We want to build a sports leg for above-knee amputees who ride motocross, snowboard and train in the gym. Everyday knees don't carry a rider in a crouch or soak up a landing. Our customers are orthopaedic workshops, who fit the leg under a socket they make themselves. Wearers weigh up to 100 kg. They must be able to squat to at least 115 degrees on both legs, and a full crouch with all the weight on this leg must not break anything. The ankle needs at least 25 degrees of sprung travel. Wearer and fitter should be able to tune both joints for weight and sport without changing parts. It gets mud, snow and sweat, and it has to work all day where there's no mains.

The socket has the usual pyramid receiver with four set screws, and the workshops' tubes and clamps are the 30 mm kind. Keep the pyramid's top within 70 mm of the knee axis, or people with a long stump can't wear it. The knee axis must be settable from 470 to 520 mm above the ground. At most 100 mm wide at the knee, with a foot no longer than 270 mm and no wider than 95, because it stands on pegs and in bindings without a shoe. Under 5 kg without the socket. It has to pass ISO 10328 for 100 kg, with a proof force of 2240 N.

We'll make about 150 a year. It's a premium product, so function comes before cost, but we're a small milling and turning shop: that number won't pay for casting dies or injection moulds, and one person puts each leg together with hand tools and a small press.

The designer's answer:

**What the leg has to hold**

I take the wearer as 1000 N. In a full crouch the hip sits about 0.36 m behind the knee, so one leg needs 360 N m and a squat on two legs 180 N m each. Standing on the forefoot pushes the straight knee against its stop with about 145 N m. At the ankle, the same weight on the ball of the foot, 0.14 m ahead of the axis, makes 140 N m, and a landing about three times that. I design the ankle for 450 N m.

A motor is the first option to check. Some 105 N m at 300 degrees/s is 550 W at the knee alone, with a reducer and a battery to seal against mud and charge where there is no mains. Springs give the energy back without any of that. Steel or carbon springs would have to be changed for each wearer, while an air spring is tuned with a hand pump. Bicycle air shocks are bought complete, with damping dials, and take 17 bar. I use one at each joint. The leg has no cable, hose or board.

**Getting a useful lever from the knee shock**

The shock stands in the shin and pushes a crank of 40 mm on the knee block. Pinned straight to that crank, it would have to be 264 mm long with 69 mm of stroke. Worse, at 130 degrees its line passes only 1.5 mm from the knee axis, so it could no longer straighten the leg.

So I put an 80 mm link between crank and shock, and guide their common shaft on two rollers in slots curved to 300 mm radius. The shock now goes from 189.2 to 140.2 mm, 49 of the 51 mm that a 190 x 51 shock has, and at 130 degrees the lever is still 16 mm. At 17 bar its 38 mm bore pushes with 1134 mm² x 1.7 MPa = 1.9 kN, which on 12 mm of lever gives 23 N m with the knee straight. Squeezed about 3 to 1, and with a foam bumper helping, it reaches some 6.5 kN and 105 N m.

That is well short of 360 N m. A larger shock would make the leg too stiff for normal riding, so a buffer of nitrile rubber takes the rest. It touches the block at about 113 degrees, bears from 116, and at 130 it carries (360 - 105) / 0.030 m = 8.5 kN. A second pad, the cushion, stops the straight knee: 145 N m on 27 mm is 5.4 kN, on top of the air's preload. Both are cut from sheet and glued into one milled bar, keyed into the side plates.

**The shin**

A one-piece hollow shin would be stiff, but I couldn't get the linkage into it or mill its tracks from inside. Two 8 mm plates of 7075-T6, milled flat, solve both. They are joined by the knee stop, a cross rod, the lower shock pin and a bottom block.

At full stroke each roller presses on its track with 0.86 x 6.5 / 2 = 2.8 kN, at an estimated contact stress of 1600 MPa. Aluminium would dent well below that. The tracks are therefore separate liners of stainless 420, pressed into windows in the plates, with flanks induction hardened to 55 HRC. The rollers are the same steel, hardened through and ground with a slight crown, because their shaft bows.

The buffer, the link and the wearer's weight put about 11 kN on the knee axle, for which I allow 5.7 kN a side. Ball bearings 22 mm across are rated for far less, so I use GE12 spherical plain bearings. The load acts 9.5 mm outside the block: 54 N m on a 12 mm pin is about 320 MPa, and nearer 350 as it settles inside the bore. The axle is 420 at 45 HRC, tough rather than fully hard, and its end threads are short so that it stays solid past the block's faces.

The top carries a bought titanium pyramid raised by 22 mm, so that a key reaches the socket's rear set screw over the link. Behind the shock sits a milled stop on which the wearer's socket lands. Four shoulder screws hold it in one of three seats 5.5 mm apart, so the fitter can set where flexion ends.

**The ankle**

An inverted U of 7075 straddles a low foot base and rocks on one 12 mm axle. If I pin the shock's head to this frame, 28 degrees of lean gives only 20 mm of stroke. A rocker in the frame's rear corner, tied to the heel by two links, carries the shock's head forward instead and gives 34.5 mm. For the same moment that cuts the average shock force by about 40 %. At 17 bar the 32 mm bore gives 1.37 kN; on 62 mm that is 85 N m at the start, and at full stroke about 4.1 kN on 79 mm, or 325 N m. A fast stroke reaches 450 N m, which means 5.7 kN in the shock and 8.8 kN at the rocker's pivot.

The pivots turn in PTFE-lined bushes on hardened stainless pins. Each pin is held fast in one link by a press fit, a set screw or its end screws, so only bushes wear.

**Making 150 a year**

Frames, blocks, heel links and rocker are milled from 7075 and anodised; pins and rollers are turned, hardened and ground. The forefoot cover is printed in nylon, which needs no mould. The sole is rubber pressed round a laser-cut alloy plate in a simple two-part tool, and comes off with four screws. The pylon is 30 mm tube with a 3 mm wall, pressed and pinned into the bottom block and clamped in a bought adapter below, where the fitter sets length and toe-out.

**Putting it together**

The foot comes first: heel pin, shock, frame with its rocker, axle, then the heel links, cover and sole. For the knee, the right plate lies with its liner pressed in, and the cross pieces stand on their pilots in it. The linkage with shock and knee block goes in, the left plate closes it, and the rollers slide on from outside. The lower shock pin draws out through the left plate for service. Valves and dials stay within reach. I plan all this for one person with hand tools and a small press; the first leg has to show that the linkage can be held in line while the left plate goes on.

**Check against the brief**

- Squat to 115 degrees on both legs: met. The shock gives about 110 N m at 115 degrees, where the buffer barely touches, and the wearer brings 180. Each socket still has to be checked against the flexion stop, which can end the bend earlier.
- Full crouch on one leg, 360 N m at 130 degrees: to be tested. The buffer's squeeze depends on the rubber.
- Ankle travel, 25 degrees: met with 28.
- Soaking up landings: missed. The shocks take them, but the ankle frame has too little metal at its inner corners to bear them again and again.
- Tuning without changing parts: met, by pump, dials and the flexion stop.
- A day without mains: met; the leg uses no power.
- Mud, snow and sweat: to be tested. The tracks are open, so they are stainless, and the sole has a drain.
- Pyramid top within 70 mm: met, 14 + 22 + 24 = 60 mm.
- Knee axis 470 to 520 mm above the ground: met. A 71 mm pylon would give only 483 mm, so each leg is supplied with one of 109 mm. That gives 521 mm, and the fitter cuts it down for the rest of the range; the clamp meets the block only at 461.
- Width at the knee, 100 mm: met, 88.8 mm over the axle's screw heads.
- Foot 270 x 95 mm: met, about 242 x 85 mm.
- Mass under 5 kg: met by estimate. The pieces add up to about 4.2 kg. 
- ISO 10328, 2240 N: to be tested. I expect the cushion to let the knee go about 4 degrees past straight. The same force in a full crouch would take the axle to about 820 MPa and bed in its bore slightly.
- Cost: not costed.

Three spots need watching. The full 450 N m would put 390 MPa into a pylon with a 2 mm wall (section modulus about 1150 mm³), which leaves little margin in 7075. A broken pylon drops the rider, so its wall is 3 mm, which gives about 1570 mm³ and 290 MPa for some 23 g more. That is enough for one landing, as 7075-T6 yields at about 500 MPa; where the clamp grips the tube, many of them still have to be checked. The ankle frame's inner corners come to an estimated 350 MPa in the same stroke. A crack there would also end in a fall, so they need more metal; how much has to be worked out for repeated landings, and it may cost weight and height. And no grinding wheel enters the closed tracks, so the rollers run with 0.25 mm of play and may be heard when the load reverses.

The model below doesn't have the stronger corners yet. I won't release the leg to any wearer before the corners are changed and the leg, so changed, has passed the full crouch and ISO 10328.

design.py (build123d, millimetres) builds the pieces and their assembly, and ends with product, the parts list, where each made piece names the folder of its shop programs. Its other words: bodies: what moves as one, the first standing still; joins: how the copies of a body hold; joints: a tree, each at 0 in the pose drawn; stops: copies that meet at the end of a range; loops: pins that close a linkage; order: each copy with the way it comes from, and how far; show: about six seconds of the product at work; stands: false if it is held, hung or bolted down; bends: pressed aside as the other moves; carries: the load of its use; yearly: how many are made in a year; spec: the ratings, loads, sizes and flows of such a product; drives: what moves each axis; tools: tool points with their payload. Part 1 of 2:

FILE: design.py
"""Above-knee sports prosthesis: a roller-track knee on a linkage foot, each sprung by an air shock.

The toe points to -x and every axis runs along y. A spot is (x, z) in the frame of its link. An outline is a
list of (x, z, radius) circles, anticlockwise, joined by their tangents; a negative radius is a hollow corner.
"""
import math
from collections import namedtuple
from functools import cache

from build123d import *


HEEL_LIFT = 15
LEAN = 17  # of the shin against the sole
LEAN_RANGE = (4.5, 32.5)
KNEE_BEND = 77
KNEE_RANGE = 130
ANKLE_HEIGHT = 79.45

# Fits and threads
LEAD = 0.4  # lead-in of bores, seats and pin ends
ROOT = 0.5  # in inside corners that are hardened or loaded
RUNNING = 0.03  # comes off a pin
PRESS = 0.03  # goes on a pin's land, or on a liner
END_PLAY = 0.1
DRAW = 0.2  # a clamped pin ends so far inside its stack
PITCH = {3: 0.5, 4: 0.7, 5: 0.8, 6: 1, 8: 1.25}
TAP_DRILL = {3: 2.5, 4: 3.3, 5: 4.2, 6: 5, 8: 6.8}
CLEARANCE = {3: 3.4, 4: 4.5, 5: 5.5, 6: 6.6, 8: 8.5}
RUN_OUT = 3  # pitches of drilled hole under a thread
DRILL_POINT = 140
PIN_D = 10
PIN_THREAD = {5: 12, 6: 13, 8: 14}  # depth in the pins' ends
LOCK_SCREW, LOCK_SCREW_L = 4, 5  # set screws that keep a pin from turning
LAND_L, LAND_RAMP = 8, 1  # a pressed pin is tight only where it goes in last

# Standard faces: four-hole pyramid adapter (M6 on a 36 mm square), 30 mm pylon, 12.7 mm shock eye
ADAPTER_HOLES = 36
ADAPTER_W, ADAPTER_T = 50, 5
DOME_R, DOME_FOOT = 24, 18.5
DOME_Z = ADAPTER_T - math.sqrt(DOME_R**2 - DOME_FOOT**2)
PYRAMID_NECK, PYRAMID_Z, PYRAMID_TAPER = 12.6, (12.5, 24), 10
PYRAMID_RISE, COLUMN_WAIST, COLUMN_BORE = 22, 30, 22  # the knee's tall adapter lifts the socket's rear set screw over the link
SET_SCREW_Z, SET_SCREW_L = 19, 14
SOCKET_Z = (30, 56)  # the clamp adapter's tube socket, above the pyramid's underside
PINCH_SCREW, PINCH_W, SLIT = (20.5, 48), 16, 1.5
PYLON_D, PYLON_WALL = 30, 3  # 290 MPa in a full landing
EYE_D, EYE_W = 12.7, 12.7

# Shin frame, from the knee axis
PLATE_IN, PLATE_T = 30, 8
PLATE_OUT = PLATE_IN + PLATE_T
PLATE_EDGE = 1
PLATE_OUTLINE = [(0, 0, 16.5), (-23, -19, 12), (-36.5, -121, 25), (-22.5, -261, 10), (22.5, -261, 10), (11.5, -222, 25), (10.5, -46, 16), (16.5, -21.5, -5.5)]
PLATE_WINDOWS = [[(10, -126, 7), (-7, -163, 6), (16, -203, 7)], [(-35.5, -157, 7), (-18, -236, 7), (-1, -221, 6)]]
PLATE_FOOT = -271
TAPER_FROM, TAPER = -182, 2  # the outer face falls off toward the foot
SEAT_Y, SEAT_D = 36, 15  # spot faces in the taper
PAD_Y = 26  # the pad bears on the bottom block
PAD_OUTLINE = [(-22, -260.5, 10), (22, -260.5, 10), (24, -255, 8), (-24, -255, 8)]
SPIGOT_D, SPIGOT_H = 11.5, 2.5
BOLTS = [(-23, -259), (23, -259)]
KNEE_AXLE_D, KNEE_AXLE_THREAD = 12, 8  # solid out to 2 mm beyond the block: 350 MPa in a full crouch, 820 at the proof force
BEARING_D, BEARING_W, BEARING_LIP = 22, 7, 19.5  # spherical plain bearing GE12: 5.7 kN a side in a full crouch, 13 at the proof force
BALL_D, BALL_W = 18, 10  # its inner ring
BEARING_SEAT = BEARING_D - 0.02  # N7
BALL_IN = PLATE_OUT - (BEARING_W + BALL_W) / 2
BALL_OUT = BALL_IN + BALL_W
ROD_AT, ROD_D, ROD_WAIST, ROD_END, ROD_TAPER = (-54, -126), 8, 6, 16, 5
ROD_SEAT = 2
SHOCK_PIN, SHOCK_PIN_SEAT = (25.5, -233.5), 3
SHOCK_SPACER_D = 17
BRIDGE_SCREWS = [(21, -71), (22.7, -101.5)]
BRIDGE_SLOT, BRIDGE_SLOPE = 11, -87  # the flexion stop is set along these slots
BRIDGE_SHANK, BRIDGE_SHANK_L, BRIDGE_THREAD_L = 6, 10, 9.5  # on shoulder screws, whose plain shanks reach into its legs
BRIDGE_SEAT, BRIDGE_MOUTH_W = BRIDGE_SHANK + 0.05, BRIDGE_SHANK + 0.25
BRIDGE_SETTINGS, BRIDGE_WAIST, BRIDGE_MOUTH = 3, 4.5, 1.5  # under its mouth each slot has a round seat for each setting

# Roller track. At full stroke each roller presses on its liner with 2.8 kN, or 1600 MPa; in a fast stroke with 3.8 kN, or 1750 MPa.
TRACK_CENTRE, TRACK_R = (236, -233), 300
TRACK_OVERRUN = 0.45  # degrees of arc, or 2.4 mm: cushion and buffer stop the knee before the rollers reach the slot's ends
LINER_AT, LINER_ANGLE = (-17, -77), -22
LINER_W, LINER_L, LINER_R = 42, 104, 15  # the plate's window, which backs the liner all round
LINER_IN = 25.5
LINER_SCREWS = [(25.5, 0), (0, 56.5), (-25.5, 0), (0, -56.5)]
LINER_RIM, EAR_R, EAR_ROOT = 0.8, 4.5, 4.2  # rim and tapped ears behind the plate
ROLLER_D, ROLLER_W, ROLLER_IN = 22, 12, 26
CROWN_R = 300  # keeps the load off the rollers' edges while their shaft bows by up to 0.008 rad
JOURNAL_D = 12  # each roller turns on the shaft's own end, in a composite bush
TRACK_W = ROLLER_D + 0.25  # no fit, for the roller bears on the front flank only; no wheel enters the slot, so it is tumbled smooth after hardening
TRACK_HRC, HARD_SKIN, HARD_ZONE = 55, 0.6, (LINER_W - 1, 90)  # rollers right through, the liners' flanks by induction; rim and tapped ears stay tough
LINER_POCKETS = [[(10.3, -39.5), (12.5, -44), (16.2, -38), (16.3, 4)], [(-16.3, 17), (-9.8, 41), (-12.3, 44), (-16.3, 38)]]
POCKET_R, LINER_SKIN = 2.6, 2  # they lighten it from the inside
CONE_D, CONE_TIP, CONE_RIM, CONE_BOSS = 31, 19, 2, 18

# Flexion stop: the wearer's own socket lands on it
BRIDGE_SIDE = [(21, -68, 5), (23.3, -112.5, 6), (37, -102, 15), (26, -66, 4)]
BRIDGE_LEG, BRIDGE_HOLLOW = 10, 13.5
BRIDGE_PILOT = BRIDGE_SHANK_L - PLATE_T + 0.5  # the screw's head seats before its shoulder
BRIDGE_FACET = [(31, PLATE_IN), (53, 15)]

# Bottom block. The cross bolts clamp it solid between the plates, at 20 N m. The pylon is pressed and pinned in it for good,
# and is cut to length and turned out at its other end, in the clamp adapter.
BOTTOM_OUTLINE = [(-24, -263, 8), (24.5, -269.5, 1.5), (30.5, -263.5, 1.5), (30.5, -255.5, 1.5), (24.5, -249.5, 1.5), (-24, -256, 8)]
BOTTOM_TOP = -248
COLLAR_D, COLLAR_H = 37, 3
PYLON_SEAT, PYLON_LIP, PYLON_BORE = -251, 24, PYLON_D - 0.08
PYLON_PIN, PYLON_PIN_D, PYLON_PIN_L = (0, -261), 5, 40  # captive between the plates' pads

# Knee block, as it lies with the knee straight
BLOCK_W, BLOCK_TOP = 50, 14
CHIN_Z = -3  # the chin lies on the cushion when the knee is straight
BLOCK_FRONT = [(-31, 11.5, 2.5), (-31, CHIN_Z + 2.5, 2.5), (-19, CHIN_Z - 4.2, -4.2), (-2.5, -2, 12.5)]
BLOCK_EARS = [(38, 32, 5), (23.3, 35, 5.5), (16.5, 18.2, -4.2)]
BELLY_X, BELLY_BENDS = -19, [(-12.5, 20), (-36, 10)]  # with the knee fully bent: x of the belly's flat, and z and radius of the bend at each end of it
CRANK_PIN, SPARE_HOLE, SPARE_D = (27, 30), (37.5, 26), 5
CRANK_SEAT_D, CRANK_SEAT_Y = 13, 20
BLOCK_SLOT, BLOCK_HUB, SLOT_SLOPE, SLOT_R = 18.6, 8.3, 19, 4.2
FLARE_HUB, FLARE_SLOPE = 8, 45  # the slot flares at its lower mouth, so that fork and lock nut stay clear while the cushion gives
THIGH_ADAPTER_X, BLOCK_THREAD = -8.5, 11
KNEE_SPACER_D = 15  # bears on the inner ring

# The cushion takes the air's preload at 0.4 mm and 145 N m of forefoot load at 2 mm. The buffer comes in at 116 degrees
# and holds a full crouch at 130, with 8.5 kN on a lever of 30 mm
STOP_OUTLINE = [(-33, -10.5, 1), (-36.5, -41, 3), (-28.2, -41, 1.5), (-21.2, -10.5, 1)]
STOP_SCREW, STOP_FOOT, STOP_THREAD = (-27.5, -18), (-33.3, -39), 9
TENON_D, TENON_H = (8, 6), 3.5  # across at the screw and at the foot
Pad = namedtuple("Pad", "width thick squeeze room")  # squeeze: at the end of the range; room: round it in its pocket
CUSHION, CUSHION_X = Pad(width=10, thick=10, squeeze=0.4, room=0.3), -27
BUFFER, BUFFER_Z = Pad(width=16, thick=16, squeeze=6, room=1), -30
PAD_L, PAD_R = 48, 2.1

# Link and fork, from the roller shaft toward the crank pin
LINK_L = 80
LINK_HEAD, LINK_HEAD_D, LINK_HEAD_Z, LINK_BEVEL = (17, 18), 23, (-10, 8.5), 2.5
LINK_D, LINK_TIP, LINK_SHANK, LINK_THREAD, LINK_BUSH_L = 8, 0.8, 62, 26, 15
FORK_W, FORK_R, FORK_TOP, FORK_NECK = 30, 11, 34, 14
FORK_SHOULDER, FORK_GAP, FORK_THROAT, FORK_ARCH = 12, 13, 17, 4
FORK_SCREW_Y = (FORK_W + FORK_GAP) / 4  # a set screw locks the roller shaft
SHAFT_FLAT, SHAFT_FLAT_W, SHAFT_FLAT_R = 0.6, 6, 0.5

# Ankle, from the ankle axis
KNEE = (16, 478)  # with the pylon as supplied, 521 mm above the ground; it is cut down for lower settings
FRAME_TOP, FRAME_ROOF = 88, 80.6
CHEEK_IN, CHEEK_OUT = 24, 32
CHEEK_ROOT = 4  # inside, where the cheeks carry the ankle's moment into the roof
FRAME_BOSS = 16
FRAME_OUTLINE = [(0, 0, FRAME_BOSS), (36, 14, -20), (22, 72.5, 12), (40, 77.5, -5), (40, 84.2, 1.5), (40.5, 87, 1), (-14.5, 87, 1), (-14.5, 84, 1), (-16.5, 78, -4.5), (-32, 22, -20)]
FRAME_WINDOWS = [[(-4, 52.5, 2.2), (-1.8, 47, 2.2), (1.5, 52.5, 2.2)], [(7, 41, 2.5), (14, 41.5, 2.5), (16, 52, 2.5), (10.5, 51, 2.5)]]
RECESS, RECESS_Z, WAIST_RECESS = 1, (33, 83), 2  # the panel, and the waist between it and the boss
RECESS_BLEND, WINDOW_EDGE = 1, 0.6
AXLE_D, BUSH_WALL, BUSH_L, BUSH_Y = 12, 1, 7, 30  # flanged composite bushes
AXLE_SEAT_D, PIVOT_SEAT_D = 25, 18.6
PIVOT_HALF = BUSH_Y + BUSH_WALL + END_PLAY
THRUST_WALL = 2  # acetal thrust rings
ROCKER_PIVOT = (22, 72.5)
ROCKER_ARM, ROCKER_EYE = (24.5, 0), (34.5, -15.5)
ROCKER_BOSS = 10  # the pivot pulls on it with up to 8.8 kN, or 290 MPa
ROCKER_OUTLINE = [(0, 0, ROCKER_BOSS), (14.5, -13.5, -8.5), (*ROCKER_EYE, 10), (*ROCKER_ARM, 9), (9, 16.2, -8.5)]
ROCKER_SCREWS = [((0, 0), 200), (ROCKER_ARM, 90)]  # each pin and the heading of its set screw
RELIEF_AT, RELIEF_D, RELIEF_W, RELIEF_SLOPE = (10.5, -16.8), 25, 22, 26  # the shock's head passes under the middle of the boss
SCALLOP_R, SCALLOP_END = ROCKER_BOSS + 0.5, 4  # the boss turns in a hollow of the frame's roof
SCALLOP_HALF = CHEEK_IN - 0.2
ROCKER_THROAT, ROCKER_SLOPE = 10.6, 29
CORE_W = 40  # across rocker and foot base
EYE_PIN_D = 8
HEEL_PIVOT, HEEL_LINK_L = (27, 5), 70.5
HEEL_LINK_OUTLINE = [(0, 0, 10.5), (13.5, 18.5, -12), (13.5, HEEL_LINK_L - 18.5, -12), (0, HEEL_LINK_L, 10.5)]

# Foot base, cover and sole
TOE_PIN = (-98, -12.5)
BASE_Z, BASE_T, BASE_HALF = -24, 5, CHEEK_IN - 0.3
AXLE_PAD = [(-14, -CORE_W / 2 - 10, -10), (-2, 8 - BASE_HALF, 8), (2, 8 - BASE_HALF, 8), (14, -CORE_W / 2 - 10, -10)]  # it carries the axle out to the cheek
BASE_PLAN = [(-121, -6, 14), (-109, -26.5, -6.5), (-88, 10 - BASE_HALF, 10), *AXLE_PAD[2:], (44, -14, 6)]  # its left half
RIB_PLAN = [(-140, 1 - CORE_W / 2, 1), *AXLE_PAD, (60, 1 - CORE_W / 2, 1)]
BASE_SIDE = [(-142, -23, 1), (49, -23, 1), (45, -4, 5), (38, 5, 5), (*HEEL_PIVOT, 10), (-23, 1, 6), (-52, 24, -30), (-82, 1, -7), (*TOE_PIN, 10), (-122, -15, 5)]
TROUGH_X, TROUGH_W, TROUGH_R, TROUGH_FLOOR = (-89, 39), 28, 4.2, 3
EYE_WINDOW = (-112, -76)
COVER_SCREWS, COVER_SEAT, COVER_BOSS, COVER_THREAD = [(-116.5, -17), (-27, -6)], 26, 9, 8
COVER_WALL, COVER_NOSE, COVER_HEM = 2.4, 50, -22.2
# height, nose, nose inside, half width
COVER_ROWS = [(-26, -147, -144.5, 28), (-16, -147.5, -145, 28), (-7, -143.5, -140.2, 28), (0, -135.5, -131.3, 28), (8, -123, -118.3, 27.7),
              (17, -106.5, -101.5, 27), (27, -87.5, -82.3, 25.6), (38, -66.5, -61.3, 24), (48, -47, -41.8, 23), (58, -28, -22.8, 22.5)]
COVER_EDGE = [(-17, -28), (-20, -8), (-24.5, 6), (-34, 17), (-39.5, 28), (-36, 41), (-40, 60)]
COVER_WINDOW = [(-107.5, -14, 3), (*TOE_PIN, 6)]
COVER_SCOOP, SCOOP_DEPTH = [(-104, 19), (-87, 2), (-68, 9), (-56, 40), (-104, 40)], 0.7
COVER_NOTCH = [(-104, -24), (-70, -24), (-74, -20), (-100, -20)]
SOLE_PLAN = [(0, 0), (0.04, 22), (0.13, 37), (0.26, 42.5), (0.41, 39.5), (0.57, 35), (0.72, 36), (0.86, 33.5), (0.96, 21), (1, 0)]  # share of the length, half width
# height, toe, heel, share of the width
SOLE_ROWS = [(-43, -146, 57, 0.83), (-39.5, -155, 65.5, 0.92), (-34, -161.5, 72, 0.975), (-27.5, -165, 77, 1), (-22.5, -163, 76.5, 0.95)]
TOE_CAP_ROW, TOE_CAP_END, TOE_CAP_ROOM = (-21, -161.5, 76, 0.92), -100, 1.5
# An alloy plate moulded into the sole backs its toe and edges, and is screwed to the base from below
SOLE_PLATE_T = 3
SOLE_PARTING = BASE_Z - SOLE_PLATE_T
SOLE_PLATE_ROW, SOLE_WINDOW = (SOLE_PARTING, -158, 66, 0.86), ((-66, 32), 30)
SOLE_SCREWS, SOLE_THREAD = [(x, side * y) for x, y in ((-108, 13.3), (44.5, 12)) for side in (-1, 1)], 10.5
DRAIN, DRAIN_D, WELL_D = (-82, 0), 8, 11
TREAD, TREAD_W, TREAD_DEPTH = [(-137, 26), (-128, 42), (-119, 52), (-3, 46), (6, 48), (15, 46), (24, 44), (33, 38)], 3, 5  # x and length of each groove
SOLE_ARCH = [(-118, -43.5), (-80, -39.3), (-42, -36), (-24, -38.5), (-12, -43.5)]
# height, front, back, half width
HEEL_ROWS = [(-26, -4, 75.5, 31), (-15, 17, 76, 28.5), (-4, 49, 75.5, 21), (8, 65, 73.5, 14.5), (21, 66, 72, 12), (34, 65, 69, 7)]

# Air shocks, along z from the eye in the head. The air fills the bore, the hollow head and the sleeve's double wall,
# and is squeezed 3 to 1 at full stroke. The bumper stands on the volume spacer
Shock = namedtuple("Shock", "length stroke eye pin head sleeve bore body hollow seat bumper")
HEAD_Z, SHOULDER, NECK_WALL = (13, 25, 40), 14, 3
SHAFT_BOSS, SHAFT_DEPTH, SLEEVE_WALL, AIR_PORT, AIR_PORTS = 14, 8, 1.1, 1.2, 6
SPACER_H, BUMPER_H, PISTON_H = 3, 3, 8
NOSE_L, WIPER_H, SHAFT_D, EYE_BUSH_D = 17, 4, 9, 15
RESERVOIR_X, RESERVOIR_D, RESERVOIR_Z = -45, 29, (36, 90)
RESERVOIR_PORT, SPINDLE_D, VALVE_STEM, LEVER_H, DIAL_Z = 12, 4, 6, 5, 9


def turn(spot, angle):
    c, s = math.cos(math.radians(angle)), math.sin(math.radians(angle))
    return spot[0] * c - spot[1] * s, spot[0] * s + spot[1] * c


def step(spot, by, angle=0):
    dx, dz = turn(by, angle)
    return spot[0] + dx, spot[1] + dz


def heading(a, b):
    return math.degrees(math.atan2(b[1] - a[1], b[0] - a[0]))


def meet(a, from_a, b, from_b, side):
    """The spot at these distances from a and b, left (1) or right (-1) of the line between them."""
    span = math.dist(a, b)
    corner = math.degrees(math.acos((from_a**2 + span**2 - from_b**2) / (2 * from_a * span)))
    return step(a, (from_a, 0), heading(a, b) + side * corner)


def roller_at(bend):
    return meet(turn(CRANK_PIN, -bend), LINK_L, TRACK_CENTRE, TRACK_R, -1)


def rocker_at(lean):
    """The rocker's pivot and its angle, on the foot."""
    pivot = turn(ROCKER_PIVOT, lean)
    return pivot, heading(pivot, meet(pivot, ROCKER_ARM[0], HEEL_PIVOT, HEEL_LINK_L, 1))


def foot_eye_at(lean):
    pivot, angle = rocker_at(lean)
    return step(pivot, ROCKER_EYE, angle)


def knee_span(bend):
    return math.dist(SHOCK_PIN, roller_at(bend))


def foot_span(lean):
    return math.dist(TOE_PIN, foot_eye_at(lean))


# The knee works its shock from 189.2 to 140.2. From 109 degrees, where the linkage begins to lose lever, the piston squeezes a tall foam bumper
KNEE_SHOCK = Shock(length=190, stroke=51, eye=11, pin=EYE_D, head=50, sleeve=47, bore=38, body=27, hollow=15.5, seat=22, bumper=(26, 20, 14))
FOOT_SHOCK = Shock(length=foot_span(LEAN_RANGE[0]), stroke=foot_span(LEAN_RANGE[0]) - foot_span(LEAN_RANGE[1]), eye=10, pin=EYE_PIN_D, head=42, sleeve=41, bore=32, body=26, hollow=21.5,
                   seat=HEAD_Z[1], bumper=(18, 18, BUMPER_H))
PYLON_L = KNEE[1] + PYLON_SEAT - FRAME_TOP - SOCKET_Z[0]
LINER_SPOTS = [step(LINER_AT, spot, LINER_ANGLE) for spot in LINER_SCREWS]
BLOCK_OUTLINE = BLOCK_FRONT + [(*turn((BELLY_X + r, z), KNEE_RANGE), r) for z, r in BELLY_BENDS] + BLOCK_EARS
CUSHION_SEAT = Pos(CUSHION_X, 0, CHIN_Z + CUSHION.squeeze - CUSHION.thick)
BUFFER_SEAT = Pos(BELLY_X + BUFFER.squeeze - BUFFER.thick, 0, BUFFER_Z) * Rot(0, 90, 0)
ADAPTER_SPOTS = [(x * ADAPTER_HOLES / 2, y * ADAPTER_HOLES / 2) for x in (-1, 1) for y in (-1, 1)]
LEFT, RIGHT = SIDES = (-1, 1)
ON_BASE, UNDER = (Align.CENTER, Align.CENTER, Align.MIN), (Align.CENTER, Align.CENTER, Align.MAX)


# Sketches and cutters

def outline(circles):
    """The face inside a string of circles and their tangents."""
    touches = []
    for (*a, ra), (*b, rb) in zip(circles, circles[1:] + circles[:1]):
        outward = heading(a, b) - math.degrees(math.acos((ra - rb) / math.dist(a, b)))
        touches.append((step(a, (ra, 0), outward), step(b, (rb, 0), outward)))
    with BuildSketch() as sketch:
        with BuildLine():
            for k, (start, end) in enumerate(touches):
                Line(start, end)
                TangentArc(end, touches[(k + 1) % len(touches)][0], tangent=Vector(end) - Vector(start))
        make_face()
    return sketch.sketch


def revolved(profile):
    """The solid that a (radius, z) profile sweeps about z."""
    with BuildPart() as part:
        with BuildSketch(Plane.XZ):
            Polygon(*profile, align=None)
        revolve(axis=Axis.Z)
    return part.part


def ring(bore, d, z0, z1):
    return revolved([(bore / 2, z0), (d / 2, z0), (d / 2, z1), (bore / 2, z1)])


def sleeve(bore, d, length, edge=LEAD):
    """A tube on z = 0 with all four edges broken."""
    with BuildPart() as part:
        add(ring(bore, d, 0, length))
        chamfer(part.edges().filter_by(GeomType.CIRCLE), edge)
    return part.part


def seat(d, depth, lead=LEAD):
    """A flat-bottomed bore with its lead-in, down from z = 0."""
    return revolved([(0, 0), (0, -depth), (d / 2, -depth), (d / 2, -lead), (d / 2 + lead, 0)])


def bush_seat(pin, depth):
    """H7 for a flanged bush; the chamfer clears the bend under its flange."""
    return seat(pin + 2 * BUSH_WALL, depth, BUSH_WALL)


def drilled_depth(thread, depth):
    return depth + RUN_OUT * PITCH[thread]


def tapped(thread, depth):
    """A blind tapped hole with its drilled run-out, down from z = 0."""
    core, floor = TAP_DRILL[thread] / 2, drilled_depth(thread, depth)
    point = core / math.tan(math.radians(DRILL_POINT / 2))
    return revolved([(0, 0), (0, -floor - point), (core, -floor), (core, -depth), (thread / 2, -depth), (thread / 2, 0)])


def countersink_d(thread):
    return 2.24 * thread  # ISO 10642


def at_y(y):
    """A sketch plane across the leg, on which spots are (x, z)."""
    return Plane.XZ.offset(-y)


def facing(spot, y, way=None):
    """A place at y whose z axis points away from the leg's middle, or along way."""
    return Pos(spot[0], y, spot[1]) * Rot(-math.copysign(90, way or y), 0, 0)


def on_both(spots, y):
    return [facing(spot, side * y) for spot in spots for side in SIDES]


def slab(face, y0, y1):
    """A side outline, drawn out from y0 to y1."""
    return extrude(at_y(y0) * face, abs(y1 - y0), dir=(0, math.copysign(1, y1 - y0), 0), mode=Mode.PRIVATE)


def rims(part, y):
    """The flat faces at y."""
    return [face for face in part.faces().filter_by(Plane.XZ) if abs(face.center().Y - y) < 0.01]


def pocket(face, y0, y1, root=ROOT):
    """A slab with rounded corners at its floor, y1."""
    hollow = slab(face, y0, y1)
    return hollow.fillet(root, rims(hollow, y1)[0].edges())


def mouth(part, y, spot):
    """The edges of the opening nearest to spot in the flat face at y."""
    wires = [wire for face in rims(part, y) for wire in face.inner_wires()]
    return min(wires, key=lambda wire: math.dist(spot, tuple(wire.bounding_box().center())[::2])).edges()


def break_sides(part, half, size):
    """The outer edges of both side faces, chamfered."""
    return part.chamfer(size, None, [edge for side in SIDES for face in rims(part, side * half) for edge in face.outer_wire().edges()])


# Shin frame

def liner_face(over=0):
    with BuildSketch() as sketch:
        with Locations(LINER_AT):
            RectangleRounded(LINER_W + over, LINER_L + over, LINER_R + over / 2, rotation=LINER_ANGLE)
    return sketch.sketch


def tenon_face(under=0):
    return outline([(*spot, (d - under) / 2) for spot, d in zip((STOP_SCREW, STOP_FOOT), TENON_D)])


def bridge_slot(top, width):
    with BuildSketch() as slot:
        with Locations(step(top, (BRIDGE_SLOT / 2, 0), BRIDGE_SLOPE)):
            SlotCenterToCenter(BRIDGE_SLOT, width, rotation=BRIDGE_SLOPE)
    return slot.sketch


def bridge_seats(top):
    return [step(top, (k * BRIDGE_SLOT / (BRIDGE_SETTINGS - 1), 0), BRIDGE_SLOPE) for k in range(BRIDGE_SETTINGS)]


def side_plate(side):
    with BuildPart() as plate:
        with BuildSketch(at_y(side * PLATE_IN)):
            add(outline(PLATE_OUTLINE))
            for window in PLATE_WINDOWS:
                add(outline(window), mode=Mode.SUBTRACT)
        extrude(amount=PLATE_T, dir=(0, side, 0))
        with BuildSketch(Plane.YZ):
            Polygon((side * PLATE_OUT, TAPER_FROM), (side * (PLATE_OUT - TAPER), PLATE_FOOT), (side * (PLATE_OUT - TAPER), PLATE_FOOT - 1), (side * PLATE_OUT, PLATE_FOOT - 1), align=None)
        extrude(amount=100, both=True, mode=Mode.SUBTRACT)
        outer = [edge for edge in plate.edges() if min(side * v.Y for v in edge.vertices()) > PLATE_IN + 1]
        chamfer([edge for edge in outer if any(abs(v.Z - TAPER_FROM) > 0.01 for v in edge.vertices())], PLATE_EDGE)
        add(slab(outline(PAD_OUTLINE), side * PLATE_IN, side * PAD_Y))
        with Locations(*[facing(spot, side * PAD_Y, -side) for spot in BOLTS]):
            spigot = (SPIGOT_D - 2 * RUNNING) / 2
            add(revolved([(0, 0), (spigot, 0), (spigot, SPIGOT_H - LEAD), (spigot - LEAD, SPIGOT_H), (0, SPIGOT_H)]))
        with BuildSketch(at_y(side * PLATE_IN)):
            add(liner_face())
            Circle(BEARING_LIP / 2)
            with Locations(STOP_SCREW, ROD_AT):
                Circle(CLEARANCE[5] / 2)
            for top in BRIDGE_SCREWS:
                add(bridge_slot(top, BRIDGE_WAIST))
                with Locations(*bridge_seats(top)):
                    Circle(BRIDGE_SEAT / 2)
            with Locations(SHOCK_PIN):
                Circle(CLEARANCE[8] / 2)
            with Locations(*BOLTS):  # the cross bolts pass the left plate and screw into the right one
                Circle((CLEARANCE[8] if side == LEFT else 8) / 2)
        extrude(amount=PLATE_T, both=True, mode=Mode.SUBTRACT)
        add(pocket(tenon_face(), side * PLATE_IN, side * (PLATE_IN + TENON_H + END_PLAY)), mode=Mode.SUBTRACT)
        chamfer(mouth(plate, side * PLATE_IN, LINER_AT), ROOT)
        chamfer(mouth(plate, side * PLATE_IN, STOP_FOOT), LEAD)
        for top in BRIDGE_SCREWS:
            add(slab(bridge_slot(top, BRIDGE_MOUTH_W), side * PLATE_OUT, side * (PLATE_OUT - BRIDGE_MOUTH)), mode=Mode.SUBTRACT)
        with Locations(facing((0, 0), side * PLATE_OUT)):
            add(seat(BEARING_SEAT, BEARING_W), mode=Mode.SUBTRACT)
        with Locations(*[facing(spot, side * PLATE_OUT) for spot in LINER_SPOTS]):
            CounterSinkHole(CLEARANCE[3] / 2, countersink_d(3) / 2, PLATE_T, 90)
        with Locations(*[facing(spot, side * SEAT_Y) for spot in [SHOCK_PIN] + (BOLTS if side == LEFT else [])]):
            Cylinder(SEAT_D / 2, TAPER, align=ON_BASE, mode=Mode.SUBTRACT)
        with Locations(facing(ROD_AT, side * PLATE_IN, -side)):
            add(seat(ROD_D, ROD_SEAT), mode=Mode.SUBTRACT)
        with Locations(facing(SHOCK_PIN, side * PLATE_IN, -side)):  # the shock's pin draws out through the left plate
            add(seat(EYE_D, PLATE_T if side == LEFT else SHOCK_PIN_SEAT), mode=Mode.SUBTRACT)
    return plate.part


def make_left_plate():
    return side_plate(LEFT)


def make_right_plate():
    return side_plate(RIGHT)


def liner_flange():
    """The liner's rim with its four ears."""
    u, v, reach = LINER_W / 2 - LINER_R, LINER_L / 2 - LINER_R, EAR_R + EAR_ROOT + 0.5
    beside, beyond, corner = LINER_W / 2 + LINER_RIM + EAR_ROOT, LINER_L / 2 + LINER_RIM + EAR_ROOT, LINER_R + LINER_RIM
    half = [(beside, -reach, -EAR_ROOT), (*LINER_SCREWS[0], EAR_R), (beside, reach, -EAR_ROOT), (u, v, corner),
            (reach, beyond, -EAR_ROOT), (*LINER_SCREWS[1], EAR_R), (-reach, beyond, -EAR_ROOT), (-u, v, corner)]
    return outline([(*step(LINER_AT, (x, z), LINER_ANGLE + angle), r) for angle in (0, 180) for x, z, r in half])


def liner_pockets():
    return [outline([(*step(LINER_AT, corner, LINER_ANGLE), POCKET_R) for corner in corners]) for corners in LINER_POCKETS]


def track_face(width):
    first = heading(TRACK_CENTRE, roller_at(0)) - TRACK_OVERRUN
    last = heading(TRACK_CENTRE, roller_at(KNEE_RANGE)) + TRACK_OVERRUN
    with BuildSketch() as track:
        with BuildLine(mode=Mode.PRIVATE):
            path = CenterArc(TRACK_CENTRE, TRACK_R, first, last - first)
        SlotArc(path.edge(), width)
    return track.sketch


def track_liner(side):
    with BuildPart() as liner:
        with BuildSketch(at_y(side * LINER_IN)):
            add(liner_flange())
            with Locations(*LINER_SPOTS):
                Circle(3 / 2, mode=Mode.SUBTRACT)
        extrude(amount=PLATE_IN - LINER_IN, dir=(0, side, 0))
        add(slab(liner_face(PRESS), side * PLATE_IN, side * PLATE_OUT))
        fillet(max(rims(liner, side * PLATE_IN)[0].inner_wires(), key=lambda wire: wire.length).edges(), ROOT)
        add(slab(track_face(TRACK_W), side * LINER_IN, side * PLATE_OUT), mode=Mode.SUBTRACT)
        chamfer(rims(liner, side * PLATE_OUT)[0].edges(), LEAD)
        chamfer(mouth(liner, side * LINER_IN, LINER_AT), LEAD)  # the guide cone slides over this edge
        for face in liner_pockets():
            add(pocket(face, side * LINER_IN, side * (PLATE_OUT - LINER_SKIN)), mode=Mode.SUBTRACT)
    return liner.part


def make_left_liner():
    return track_liner(LEFT)


def make_right_liner():
    return track_liner(RIGHT)


def bridge_plan():
    (x0, y0), (x1, y1) = BRIDGE_FACET
    hollow = PLATE_IN - BRIDGE_LEG
    with BuildSketch() as plan:
        Polygon((0, -y0), (x0, -y0), (x1, -y1), (x1, y1), (x0, y0), (0, y0), align=None)
        with Locations((BRIDGE_HOLLOW, 0)):  # room for the damper body
            Circle(hollow, mode=Mode.SUBTRACT)
            Rectangle(BRIDGE_HOLLOW, 2 * hollow, align=(Align.MAX, Align.CENTER), mode=Mode.SUBTRACT)
    return plan.sketch


def make_flexion_stop():
    with BuildPart() as bridge:
        add(slab(outline(BRIDGE_SIDE), -PLATE_IN, PLATE_IN))
        extrude(bridge_plan(), PLATE_FOOT, dir=(0, 0, 1), mode=Mode.INTERSECT)
        with BuildSketch(at_y(0)):
            with Locations(*BRIDGE_SCREWS):
                Circle(5 / 2)
        extrude(amount=PLATE_IN, both=True, mode=Mode.SUBTRACT)
        with Locations(*on_both(BRIDGE_SCREWS, PLATE_IN)):
            add(seat(BRIDGE_SEAT, BRIDGE_PILOT), mode=Mode.SUBTRACT)
    return bridge.part


def pad_face(pad, room=0):
    with BuildSketch() as sketch:
        RectangleRounded(pad.width + 2 * room, PAD_L + 2 * room, PAD_R)
    return sketch.sketch


def make_cushion():
    with BuildPart() as cushion:
        extrude(pad_face(CUSHION), CUSHION.thick)
    return cushion.part


def make_buffer():
    with BuildPart() as buffer:
        extrude(pad_face(BUFFER), BUFFER.thick)
    return buffer.part


def make_knee_stop():
    end = PLATE_IN + TENON_H
    with BuildPart() as stop:
        add(slab(outline(STOP_OUTLINE), -PLATE_IN, PLATE_IN))
        add(break_sides(slab(tenon_face(2 * RUNNING), -end, end), end, LEAD))
        for pad, place in ((CUSHION, CUSHION_SEAT), (BUFFER, BUFFER_SEAT)):
            extrude(place * pad_face(pad, pad.room), pad.thick, mode=Mode.SUBTRACT)
        with Locations(*on_both([STOP_SCREW], end)):
            add(tapped(5, STOP_THREAD), mode=Mode.SUBTRACT)
    return stop.part


def make_bottom_block():
    collar = PLATE_FOOT - COLLAR_H
    with BuildPart() as block:
        add(break_sides(slab(outline(BOTTOM_OUTLINE), -PAD_Y, PAD_Y), PAD_Y, LEAD))
        add(ring(PYLON_LIP, COLLAR_D, collar, PLATE_FOOT))
        with Locations(Pos(0, 0, collar) * Rot(180, 0, 0)):
            add(seat(PYLON_BORE, PYLON_SEAT - collar), mode=Mode.SUBTRACT)
        with Locations((0, 0, collar)):
            Cylinder(PYLON_LIP / 2, BOTTOM_TOP - collar, align=ON_BASE, mode=Mode.SUBTRACT)
        with Locations(*on_both(BOLTS, PAD_Y)):
            add(seat(SPIGOT_D, PAD_Y), mode=Mode.SUBTRACT)
        with Locations(*on_both([PYLON_PIN], PAD_Y)):
            add(seat(PYLON_PIN_D, PAD_Y), mode=Mode.SUBTRACT)
    return block.part


# Knee block and link

def make_knee_block():
    half = BLOCK_W / 2
    with BuildPart() as block:
        add(break_sides(slab(outline(BLOCK_OUTLINE), -half, half), half, PLATE_EDGE))
        for hub, slope in ((BLOCK_HUB, SLOT_SLOPE), (FLARE_HUB, FLARE_SLOPE)):  # the link swings between the cheeks
            with BuildSketch(Plane.XY.rotated((0, slope, 0))):
                with Locations((hub, 0)):
                    RectangleRounded(BLOCK_W, BLOCK_SLOT, SLOT_R, align=(Align.MIN, Align.CENTER))
            extrude(amount=BLOCK_W + 10, both=True, mode=Mode.SUBTRACT)
        with Locations((0, 0, BLOCK_TOP)):
            Box(2 * BLOCK_W, BLOCK_SLOT, BLOCK_W, align=ON_BASE, mode=Mode.SUBTRACT)
        with Locations(*on_both([(0, 0)], half)):
            add(seat(KNEE_AXLE_D, half), mode=Mode.SUBTRACT)
        with Locations(*on_both([CRANK_PIN], half)):
            CounterBoreHole(PIN_D / 2, CRANK_SEAT_D / 2, half - CRANK_SEAT_Y, half)
        with Locations(*on_both([SPARE_HOLE], half)):
            Hole(SPARE_D / 2, half)
        with Locations(*[(THIGH_ADAPTER_X + x, y, BLOCK_TOP) for x, y in ADAPTER_SPOTS]):
            add(tapped(6, BLOCK_THREAD), mode=Mode.SUBTRACT)
    return block.part


def make_link_rod():
    (low, high), r = LINK_HEAD_Z, LINK_D / 2
    with BuildPart() as rod:
        with Locations((0, 0, low)):
            Box(*LINK_HEAD, high - low, align=ON_BASE)
        chamfer(rod.edges().filter_by(Axis.Y).group_by(Axis.Z)[-1], LINK_BEVEL)  # the key for the socket's rear set screw passes over it
        Cylinder(LINK_HEAD_D / 2, LINK_SHANK, mode=Mode.INTERSECT)
        add(revolved([(0, -LINK_SHANK), (r - LINK_TIP, -LINK_SHANK), (r, LINK_TIP - LINK_SHANK), (r, low), (0, low)]))
        with Locations(facing((0, 0), LINK_HEAD[1] / 2)):
            add(seat(PIN_D + 2 * BUSH_WALL, LINK_HEAD[1]), mode=Mode.SUBTRACT)
    return rod.part


FORK_SIDE = [(0, 0, FORK_R), (FORK_NECK / 2 - 2, FORK_TOP - 2, 2), (2 - FORK_NECK / 2, FORK_TOP - 2, 2)]
FORK_FRONT = [(FORK_W / 2, -FORK_R), (FORK_W / 2, FORK_SHOULDER), (FORK_NECK / 2, FORK_TOP), (-FORK_NECK / 2, FORK_TOP), (-FORK_W / 2, FORK_SHOULDER), (-FORK_W / 2, -FORK_R)]


def make_fork():
    with BuildPart() as fork:
        add(slab(outline(FORK_SIDE), -FORK_W / 2, FORK_W / 2))
        with BuildSketch(Plane.YZ):
            Polygon(*FORK_FRONT, align=None)
            with Locations((0, FORK_THROAT)):
                RectangleRounded(FORK_GAP, FORK_TOP, FORK_ARCH, align=(Align.CENTER, Align.MAX), mode=Mode.SUBTRACT)
        extrude(amount=FORK_W, both=True, mode=Mode.INTERSECT)
        with Locations(*on_both([(0, 0)], FORK_W / 2)):
            add(seat(EYE_D, FORK_W / 2), mode=Mode.SUBTRACT)
        with Locations((0, 0, FORK_THROAT - FORK_ARCH)):
            Cylinder(LINK_D / 2, FORK_TOP, align=ON_BASE, mode=Mode.SUBTRACT)
        with Locations((0, FORK_SCREW_Y, 0)):
            Cylinder(LOCK_SCREW / 2, 2 * FORK_R, align=UNDER, mode=Mode.SUBTRACT)
    return fork.part


CONE_FACE = LINER_IN - FORK_W / 2 - 0.25
CONE_L = ROLLER_IN - FORK_W / 2 - END_PLAY
CONE_BORE = EYE_D + 0.1
CONE_PROFILE = [(CONE_TIP / 2, 0), (CONE_D / 2, CONE_FACE - CONE_RIM), (CONE_D / 2, CONE_FACE), (CONE_BOSS / 2, CONE_FACE), (CONE_BOSS / 2, CONE_L)]


def make_guide_cone():
    return revolved([(CONE_BORE / 2, 0), *CONE_PROFILE, (CONE_BORE / 2, CONE_L)])


# Pins, tapped at both ends, and spacers. A land is a thicker length of a pin: diameter, from, to.

Pin = namedtuple("Pin", "d length thread land depth", defaults=[None, None])
KNEE_AXLE = Pin(KNEE_AXLE_D - 0.01, 2 * (BALL_OUT - DRAW), 6, depth=KNEE_AXLE_THREAD)
LINK_PIN = Pin(PIN_D - RUNNING, 2 * (CRANK_SEAT_Y - DRAW), 6)
EYE_PIN = Pin(EYE_PIN_D - RUNNING, CORE_W - 2 * DRAW, 5)
ROLLER_SHAFT = Pin(JOURNAL_D - RUNNING, 2 * (ROLLER_IN + ROLLER_W + BUSH_WALL + END_PLAY), 8, (EYE_D - RUNNING, LAND_RAMP - ROLLER_IN, ROLLER_IN - LAND_RAMP))
LOWER_PIN = Pin(EYE_D - RUNNING, SEAT_Y + END_PLAY + PLATE_IN + SHOCK_PIN_SEAT, 8)
CROSS_ROD = Pin(ROD_D - RUNNING, 2 * (PLATE_IN + ROD_SEAT), 5)
ANKLE_AXLE = Pin(AXLE_D - RUNNING, 2 * PIVOT_HALF, 8, (AXLE_D + PRESS, LAND_RAMP - BASE_HALF, LAND_RAMP + LAND_L - BASE_HALF))
PIVOT_PIN = Pin(PIN_D - RUNNING, 2 * PIVOT_HALF, 6)
HEEL_PIN = PIVOT_PIN._replace(land=(PIN_D + PRESS, -CORE_W / 2, LAND_L - CORE_W / 2))

Spacer = namedtuple("Spacer", "bore d length")
KNEE_SPACER = Spacer(KNEE_AXLE_D + 0.1, KNEE_SPACER_D, BALL_IN - BLOCK_W / 2)
SHOCK_SPACER = Spacer(EYE_D + 0.1, SHOCK_SPACER_D, PLATE_IN - EYE_W / 2 - 0.15)
PIVOT_SPACER = Spacer(PIN_D + 0.1, PIN_D + 2 * THRUST_WALL, CHEEK_IN - CORE_W / 2 - END_PLAY)
ROLLER_RING = Spacer(JOURNAL_D + 2 * BUSH_WALL, ROLLER_D, ROLLER_W)
PYLON = Spacer(PYLON_D - 2 * PYLON_WALL, PYLON_D - RUNNING, PYLON_L)


def land_profile(pin):
    """(radius, z) of the land with its two ramps."""
    d, start, end = pin.land
    return [(pin.d / 2, start - LAND_RAMP), (d / 2, start), (d / 2, end), (pin.d / 2, end + LAND_RAMP)]


def thread_depth(pin):
    return pin.depth or PIN_THREAD[pin.thread]


def tapped_pin(pin):
    with BuildPart() as part:
        Cylinder(pin.d / 2, pin.length)
        chamfer(part.edges().filter_by(GeomType.CIRCLE), LEAD)
        if pin.land:
            add(revolved(land_profile(pin)))
        with Locations(Pos(0, 0, pin.length / 2), Pos(0, 0, -pin.length / 2) * Rot(180, 0, 0)):
            add(tapped(pin.thread, thread_depth(pin)), mode=Mode.SUBTRACT)
    return part.part


def make_knee_axle():
    return tapped_pin(KNEE_AXLE)


def make_link_pin():
    return tapped_pin(LINK_PIN)


FLAT_R = ROLLER_SHAFT.land[0] / 2 - SHAFT_FLAT


def make_roller_shaft():
    with BuildPart() as shaft:
        add(tapped_pin(ROLLER_SHAFT))
        with BuildSketch(Plane.YZ):  # the flat lies near the neutral plane of the rollers' load
            with Locations((FLAT_R, FORK_SCREW_Y)):
                RectangleRounded(SHAFT_FLAT_W, SHAFT_FLAT_W, SHAFT_FLAT_R, align=(Align.MIN, Align.CENTER))
        extrude(amount=EYE_D, both=True, mode=Mode.SUBTRACT)
    return shaft.part


def make_lower_pin():
    return tapped_pin(LOWER_PIN)


def waist_profile():
    end = CROSS_ROD.length / 2 - ROD_END
    return [(CROSS_ROD.d / 2, end), (ROD_WAIST / 2, end - ROD_TAPER), (ROD_WAIST / 2, ROD_TAPER - end), (CROSS_ROD.d / 2, -end)]


def make_cross_rod():
    with BuildPart() as rod:
        add(tapped_pin(CROSS_ROD))
        add(revolved(waist_profile()), mode=Mode.SUBTRACT)
    return rod.part


def make_ankle_axle():
    return tapped_pin(ANKLE_AXLE)


def make_pivot_pin():
    return tapped_pin(PIVOT_PIN)


def make_heel_pin():
    return tapped_pin(HEEL_PIN)


def make_eye_pin():
    return tapped_pin(EYE_PIN)


def make_knee_spacer():
    return sleeve(*KNEE_SPACER)


def make_shock_spacer():
    return sleeve(*SHOCK_SPACER)


def make_pivot_spacer():
    return sleeve(*PIVOT_SPACER)


def crown(z):
    """(radius, z) on a roller's tread."""
    return ROLLER_D / 2 - CROWN_R + math.sqrt(CROWN_R**2 - (z - ROLLER_W / 2) ** 2), z


def make_roller():
    bore, rim = ROLLER_RING.bore / 2, ROLLER_D / 2 - LEAD
    with BuildPart() as roller:
        with BuildSketch(Plane.XZ):
            with BuildLine():
                tread = ThreePointArc(crown(LEAD), crown(ROLLER_W / 2), crown(ROLLER_W - LEAD))
                Polyline(tread @ 1, (rim, ROLLER_W), (bore + BUSH_WALL, ROLLER_W), (bore, ROLLER_W - BUSH_WALL), (bore, LEAD), (bore + LEAD, 0), (rim, 0), tread @ 0)
            make_face()
        revolve(axis=Axis.Z)
    return roller.part


PYLON_PIN_Z = PYLON_L + PYLON_PIN[1] - PYLON_SEAT


def make_pylon():
    with BuildPart() as pylon:
        add(sleeve(*PYLON))
        with Locations(facing((0, PYLON_PIN_Z), PYLON_D / 2)):
            Hole(PYLON_PIN_D / 2, PYLON_D)
    return pylon.part


# Ankle and foot

def scallop():
    with BuildPart() as room:
        with Locations(facing(ROCKER_PIVOT, 0, RIGHT)):
            Cylinder(SCALLOP_R, 2 * SCALLOP_HALF)
        fillet(room.edges().filter_by(GeomType.CIRCLE), SCALLOP_END)
    return room.part


def recess_face(top):
    """All of a cheek below top, but for the axle's boss."""
    with BuildSketch() as recess:
        with Locations((0, top)):
            Rectangle(2 * FRAME_TOP, 2 * FRAME_TOP, align=(Align.CENTER, Align.MAX))
        Circle(FRAME_BOSS, mode=Mode.SUBTRACT)
    return recess.sketch


def make_ankle_frame():
    with BuildPart() as frame:
        add(slab(outline(FRAME_OUTLINE), -CHEEK_OUT, CHEEK_OUT))
        with BuildSketch(Plane.YZ) as opening:
            with Locations((0, FRAME_ROOF)):
                Rectangle(2 * CHEEK_IN, 2 * FRAME_TOP, align=(Align.CENTER, Align.MAX))
            fillet(opening.vertices().group_by(Axis.Y)[-1], CHEEK_ROOT)
        extrude(amount=FRAME_TOP, both=True, mode=Mode.SUBTRACT)
        add(scallop(), mode=Mode.SUBTRACT)
        for side in SIDES:
            for top, depth in zip(RECESS_Z, (WAIST_RECESS, RECESS)):
                add(pocket(recess_face(top), side * (CHEEK_OUT + RECESS), side * (CHEEK_OUT - depth), RECESS_BLEND), mode=Mode.SUBTRACT)
        for window in FRAME_WINDOWS:
            add(slab(outline(window), -CHEEK_OUT, CHEEK_OUT), mode=Mode.SUBTRACT)
        chamfer([edge for side in SIDES for face in rims(frame, side * (CHEEK_OUT - RECESS)) for wire in face.inner_wires() for edge in wire.edges()], WINDOW_EDGE)
        for spot, pin, recess in (((0, 0), AXLE_D, AXLE_SEAT_D), (ROCKER_PIVOT, PIN_D, PIVOT_SEAT_D)):
            with Locations(*on_both([spot], BUSH_Y)):
                add(bush_seat(pin, BUSH_Y), mode=Mode.SUBTRACT)
                Cylinder(recess / 2, CHEEK_OUT - BUSH_Y, align=ON_BASE, mode=Mode.SUBTRACT)
        with Locations(*[(KNEE[0] + x, y, FRAME_ROOF - CHEEK_ROOT) for x, y in ADAPTER_SPOTS]):
            Cylinder(6 / 2, FRAME_TOP, align=ON_BASE, mode=Mode.SUBTRACT)
    return frame.part


ROCKER_SCREW_SEATS = [Pos(x, 0, z) * Rot(0, 90 - angle, 0) for (x, z), angle in ROCKER_SCREWS]

def make_rocker():
    half = CORE_W / 2
    with BuildPart() as rocker:
        add(break_sides(slab(outline(ROCKER_OUTLINE), -half, half), half, LEAD))
        with BuildSketch(at_y(0)):  # fork for the shock's eye
            with Locations(step(ROCKER_EYE, (0, ROCKER_THROAT), ROCKER_SLOPE)):
                Rectangle(CORE_W, CORE_W, ROCKER_SLOPE, align=(Align.CENTER, Align.MAX))
        extrude(amount=FORK_GAP / 2, both=True, mode=Mode.SUBTRACT)
        with BuildSketch(at_y(0)):
            with Locations(step(RELIEF_AT, (-RELIEF_D / 2, 0), RELIEF_SLOPE)):
                SlotCenterToCenter(RELIEF_D, RELIEF_D, rotation=RELIEF_SLOPE)
        extrude(amount=RELIEF_W / 2, both=True, mode=Mode.SUBTRACT)
        with Locations(*ROCKER_SCREW_SEATS):
            Cylinder(LOCK_SCREW / 2, ROCKER_BOSS, align=ON_BASE, mode=Mode.SUBTRACT)
        for spots, d in (([(0, 0), ROCKER_ARM], PIN_D), ([ROCKER_EYE], EYE_PIN_D)):
            with Locations(*on_both(spots, half)):
                add(seat(d, half), mode=Mode.SUBTRACT)
    return rocker.part


def make_heel_link():
    with BuildPart() as link:
        add(slab(outline(HEEL_LINK_OUTLINE), CHEEK_IN, CHEEK_OUT))
        chamfer(rims(link, CHEEK_OUT)[0].edges() + rims(link, CHEEK_IN)[0].edges(), LEAD)
        with Locations(facing((0, 0), BUSH_Y), facing((0, HEEL_LINK_L), BUSH_Y)):
            add(bush_seat(PIN_D, BUSH_Y - CHEEK_IN), mode=Mode.SUBTRACT)
            Cylinder(PIVOT_SEAT_D / 2, CHEEK_OUT - BUSH_Y, align=ON_BASE, mode=Mode.SUBTRACT)
    return link.part


def whole_plan(left_half, play=0):
    circles = left_half + [(x, -y, r) for x, y, r in reversed(left_half)]
    return outline([(x, y, r + play) for x, y, r in circles])


def base_pocket(ends, width):
    with BuildSketch() as pocket:
        with Locations((sum(ends) / 2, 0)):
            RectangleRounded(ends[1] - ends[0], width, TROUGH_R)
    return pocket.sketch


def make_foot_base():
    half = CORE_W / 2
    with BuildPart() as base:
        add(slab(outline(BASE_SIDE), -CHEEK_OUT, CHEEK_OUT))
        for plan in (RIB_PLAN, BASE_PLAN):
            extrude(Pos(0, 0, BASE_Z) * whole_plan(plan), FRAME_TOP, mode=Mode.INTERSECT)
        extrude(Pos(0, 0, BASE_Z) * whole_plan(BASE_PLAN), BASE_T)
        extrude(Pos(0, 0, BASE_Z + TROUGH_FLOOR) * base_pocket(TROUGH_X, TROUGH_W), FRAME_TOP, mode=Mode.SUBTRACT)
        extrude(Pos(0, 0, BASE_Z) * base_pocket(EYE_WINDOW, FORK_GAP), FRAME_TOP, mode=Mode.SUBTRACT)
        for spot, d, y in (((0, 0), AXLE_D, BASE_HALF), (HEEL_PIVOT, PIN_D, half), (TOE_PIN, EYE_PIN_D, half)):
            with Locations(*on_both([spot], y)):
                add(seat(d, y), mode=Mode.SUBTRACT)
        with Locations(*on_both(COVER_SCREWS, half)):
            add(tapped(4, COVER_THREAD), mode=Mode.SUBTRACT)
        with Locations(*[Pos(x, y, BASE_Z) * Rot(180, 0, 0) for x, y in SOLE_SCREWS]):
            add(tapped(5, SOLE_THREAD), mode=Mode.SUBTRACT)
    return base.part


def cover_form(depth):
    """The solid that lies so far under the cover's outside."""
    with BuildPart() as form:
        for z, nose, inner_nose, outer_half in COVER_ROWS:
            tip, half = nose + (inner_nose - nose) * depth / COVER_WALL, outer_half - depth
            with BuildSketch(Plane.XY.offset(z)):
                with BuildLine():
                    arc = EllipticalCenterArc((tip + COVER_NOSE, 0), COVER_NOSE, half, start_angle=90, arc_size=180)
                    tail = tip + 3 * COVER_NOSE
                    Polyline(arc @ 1, (tail, -half), (tail, half), arc @ 0)
                make_face()
        loft()
    return form.part


def make_cover():
    with BuildPart() as cover:
        add(cover_form(0))
        add(slab(outline([(*corner, 3) for corner in COVER_SCOOP]), -CORE_W, CORE_W) - cover_form(SCOOP_DEPTH), mode=Mode.SUBTRACT)
        add(cover_form(COVER_WALL), mode=Mode.SUBTRACT)
        with Locations(*on_both(COVER_SCREWS, CORE_W / 2)):
            Cylinder(COVER_BOSS / 2, COVER_SEAT - CORE_W / 2 + 0.5, align=ON_BASE)
        with BuildSketch(at_y(0)):
            Polygon(*COVER_EDGE, (3 * COVER_NOSE, COVER_EDGE[-1][1]), (3 * COVER_NOSE, COVER_EDGE[0][1]), align=None)
            with Locations((0, COVER_HEM)):
                Rectangle(8 * COVER_NOSE, BASE_T, align=(Align.CENTER, Align.MAX))
            Polygon(*COVER_NOTCH, align=None)
            add(outline(COVER_WINDOW))
        extrude(amount=CORE_W, both=True, mode=Mode.SUBTRACT)
        with Locations(*on_both(COVER_SCREWS, COVER_SEAT + BUSH_L)):
            CounterBoreHole(CLEARANCE[4] / 2, COVER_BOSS / 2 - 0.5, BUSH_L, COVER_SEAT)
    return cover.part


def rounded_plan(side, z):
    """A smooth level face through these points of its left side and their mirror images."""
    points = side + [(x, -y) for x, y in side[-2:0:-1]]
    return Face(Wire([Edge.make_spline([(x, y, z) for x, y in points], periodic=True, parameters=list(range(len(points) + 1)))]))


def sole_plan(z, toe, heel, width):
    return rounded_plan([(toe + share * (heel - toe), -half * width) for share, half in SOLE_PLAN], z)


def make_sole_plate():
    with BuildPart() as plate:
        extrude(sole_plan(*SOLE_PLATE_ROW), SOLE_PLATE_T, dir=(0, 0, 1))
        with BuildSketch(Plane.XY.offset(SOLE_PARTING)):
            add(base_pocket(*SOLE_WINDOW))
            with Locations(*SOLE_SCREWS):
                Circle(CLEARANCE[5] / 2)
            with Locations(DRAIN):
                Circle(DRAIN_D / 2)
        extrude(amount=SOLE_PLATE_T, mode=Mode.SUBTRACT)
    return plate.part


def make_sole():
    oval = [((1 - math.cos(k * math.pi / 6)) / 2, math.sin(k * math.pi / 6)) for k in range(7)]
    bottom, top, (_, nose, _, cover_half) = SOLE_ROWS[0][0], SOLE_ROWS[-1][0], COVER_ROWS[1]
    with BuildPart() as sole:
        loft([sole_plan(*row) for row in SOLE_ROWS])
        loft([sole_plan(*row) for row in (SOLE_ROWS[-1], TOE_CAP_ROW)])
        with BuildSketch(Plane.XY.offset(top)):  # only the toe cap stays at the full height, round the cover's nose
            with Locations((nose + COVER_NOSE, 0)):
                Ellipse(COVER_NOSE + TOE_CAP_ROOM, cover_half + TOE_CAP_ROOM)
            with Locations((TOE_CAP_END, 0)):
                Rectangle(5 * CORE_W, 3 * CORE_W, align=(Align.MIN, Align.CENTER))
        extrude(amount=BASE_T, mode=Mode.SUBTRACT)
        with BuildSketch(at_y(0)):
            with BuildLine():
                arch = Spline(*SOLE_ARCH)
                Line(arch @ 1, arch @ 0)
            make_face()
        extrude(amount=2 * CORE_W, both=True, mode=Mode.SUBTRACT)
        loft([rounded_plan([(front + share * (back - front), -half * width) for share, width in oval], z) for z, front, back, half in HEEL_ROWS])  # heel cup and tab
        extrude(Pos(0, 0, BASE_Z) * whole_plan(BASE_PLAN, END_PLAY), FRAME_TOP, mode=Mode.SUBTRACT)
        with BuildSketch(Plane.XY.offset(bottom)):
            for x, length in TREAD:
                with Locations((x, 0)):
                    SlotOverall(length, TREAD_W, rotation=90)
        extrude(amount=TREAD_DEPTH, mode=Mode.SUBTRACT)
        add(make_sole_plate(), mode=Mode.SUBTRACT)
        with BuildSketch(Plane.XY.offset(bottom)):  # wells for the screws, and for water to leave the base's trough
            with Locations(*SOLE_SCREWS, DRAIN):
                Circle(WELL_D / 2)
        extrude(amount=BASE_Z - bottom, mode=Mode.SUBTRACT)
    return sole.part


# Bought: pyramid adapter and clamp adapter

def pyramid_adapter(rise):
    (low, high), dome = PYRAMID_Z, ADAPTER_T + rise
    with BuildPart() as adapter:
        with Locations((0, 0, DOME_Z + rise)):
            Sphere(DOME_R)
        split(bisect_by=Plane.XY.offset(dome))
        with BuildSketch(Plane.XY.offset(dome)):
            foot = PYRAMID_NECK - 2 * (low - ADAPTER_T) * math.tan(math.radians(PYRAMID_TAPER))
            Rectangle(foot, foot)
        extrude(amount=high - ADAPTER_T, taper=-PYRAMID_TAPER)
        chamfer(adapter.edges().group_by(Axis.Z)[-1], 1)
        with BuildSketch():
            RectangleRounded(ADAPTER_W, ADAPTER_W, (ADAPTER_W - ADAPTER_HOLES) / 2)
        extrude(amount=ADAPTER_T)
        if rise:
            with BuildSketch(Plane.XZ):
                with BuildLine():
                    waist = ThreePointArc((DOME_FOOT, ADAPTER_T), (COLUMN_WAIST / 2, ADAPTER_T + rise / 2), (DOME_FOOT, dome))
                    Polyline(waist @ 1, (0, dome), (0, ADAPTER_T), waist @ 0)
                make_face()
            revolve(axis=Axis.Z)
            Cylinder(COLUMN_BORE / 2, rise, align=ON_BASE, mode=Mode.SUBTRACT)
        with Locations(*[(x, y, ADAPTER_T) for x, y in ADAPTER_SPOTS]):
            CounterSinkHole(CLEARANCE[6] / 2, countersink_d(6) / 2, ADAPTER_T, 90)
    return adapter.part


def make_foot_pyramid():
    return pyramid_adapter(0)


def make_knee_pyramid():
    return pyramid_adapter(PYRAMID_RISE)


SET_SCREW_TIP = PYRAMID_NECK / 2 + (SET_SCREW_Z - PYRAMID_Z[0]) * math.tan(math.radians(PYRAMID_TAPER))
SET_SCREWS = [Rot(0, 0, 90 * k) * Pos(SET_SCREW_TIP, 0, SET_SCREW_Z) * Rot(0, 90 + PYRAMID_TAPER, 0) * Pos(0, 0, SET_SCREW_L) for k in range(4)]


def make_clamp_adapter():
    floor, top = SOCKET_Z
    bore = PYLON_D / 2
    with BuildPart() as adapter:
        add(revolved([(13.5, 7.5), (17.5, 7.5), (19.5, 11), (19.5, 24), (17.5, floor - 1), (16.5, floor + 1), (16.5, floor + 9), (17.5, floor + 11), (17.5, top - 1), (16.5, top), (13.5, top)]))
        with Locations(*[place * Pos(0, 0, -1) for place in SET_SCREWS]):
            Cylinder(6.5, 6, align=UNDER)
        with BuildSketch(at_y(0)):
            with Locations(PINCH_SCREW):
                Circle(5.5)
                Rectangle(PINCH_SCREW[0] - bore, 11, align=(Align.MAX, Align.CENTER))
        extrude(amount=PINCH_W / 2, both=True)
        with Locations((0, 0, DOME_Z)):
            Sphere(DOME_R, mode=Mode.SUBTRACT)
        with Locations((0, 0, top)):
            add(seat(PYLON_D, top - floor), mode=Mode.SUBTRACT)
            Box(PYLON_D, SLIT, top - floor - 4, align=(Align.MIN, Align.CENTER, Align.MAX), mode=Mode.SUBTRACT)
        with Locations(*SET_SCREWS):
            Hole(8 / 2, SET_SCREW_L)
        with Locations(facing(PINCH_SCREW, -PINCH_W / 2)):
            Hole(CLEARANCE[5] / 2, PINCH_W / 2)
            Hole(5 / 2, PINCH_W)
    return adapter.part


# Bought: air shocks. The head's side is drawn from the head's eye, the damper body's side from its own eye.

def piston_rest(shock):
    """The air piston's face when the shock is fully out."""
    return HEAD_Z[1] + SPACER_H + BUMPER_H + shock.stroke


def sleeve_floor(shock):
    return piston_rest(shock) + PISTON_H + BUMPER_H


def shock_eye(shock, way):
    with BuildPart() as eye:
        with BuildSketch(at_y(0)):
            Circle(shock.eye)
            with Locations((0, way * SHOULDER / 2)):
                Rectangle(2 * shock.eye - 3, SHOULDER)
            Circle(EYE_BUSH_D / 2, mode=Mode.SUBTRACT)
        extrude(amount=EYE_W / 2, both=True)
    return eye.part


def shock_head(shock):
    neck, floor, top = HEAD_Z
    r, thread, boss, shaft = shock.head / 2, shock.bore / 2 + NECK_WALL, SHAFT_BOSS / 2, SHAFT_D / 2
    rim = thread - 0.8
    with BuildPart() as head:
        add(revolved([(0, neck), (r - 8, neck), (r, floor), (r, top - 1), (r - 0.5, top), (thread, top), (thread, floor + SPACER_H), (rim, floor + SPACER_H), (rim, floor - 0.5),
                      (r - 9, shock.hollow), (boss, shock.hollow), (boss, shock.seat), (shaft, shock.seat), (shaft, shock.seat - SHAFT_DEPTH), (0, shock.seat - SHAFT_DEPTH)]))
        add(shock_eye(shock, 1))
    return head.part
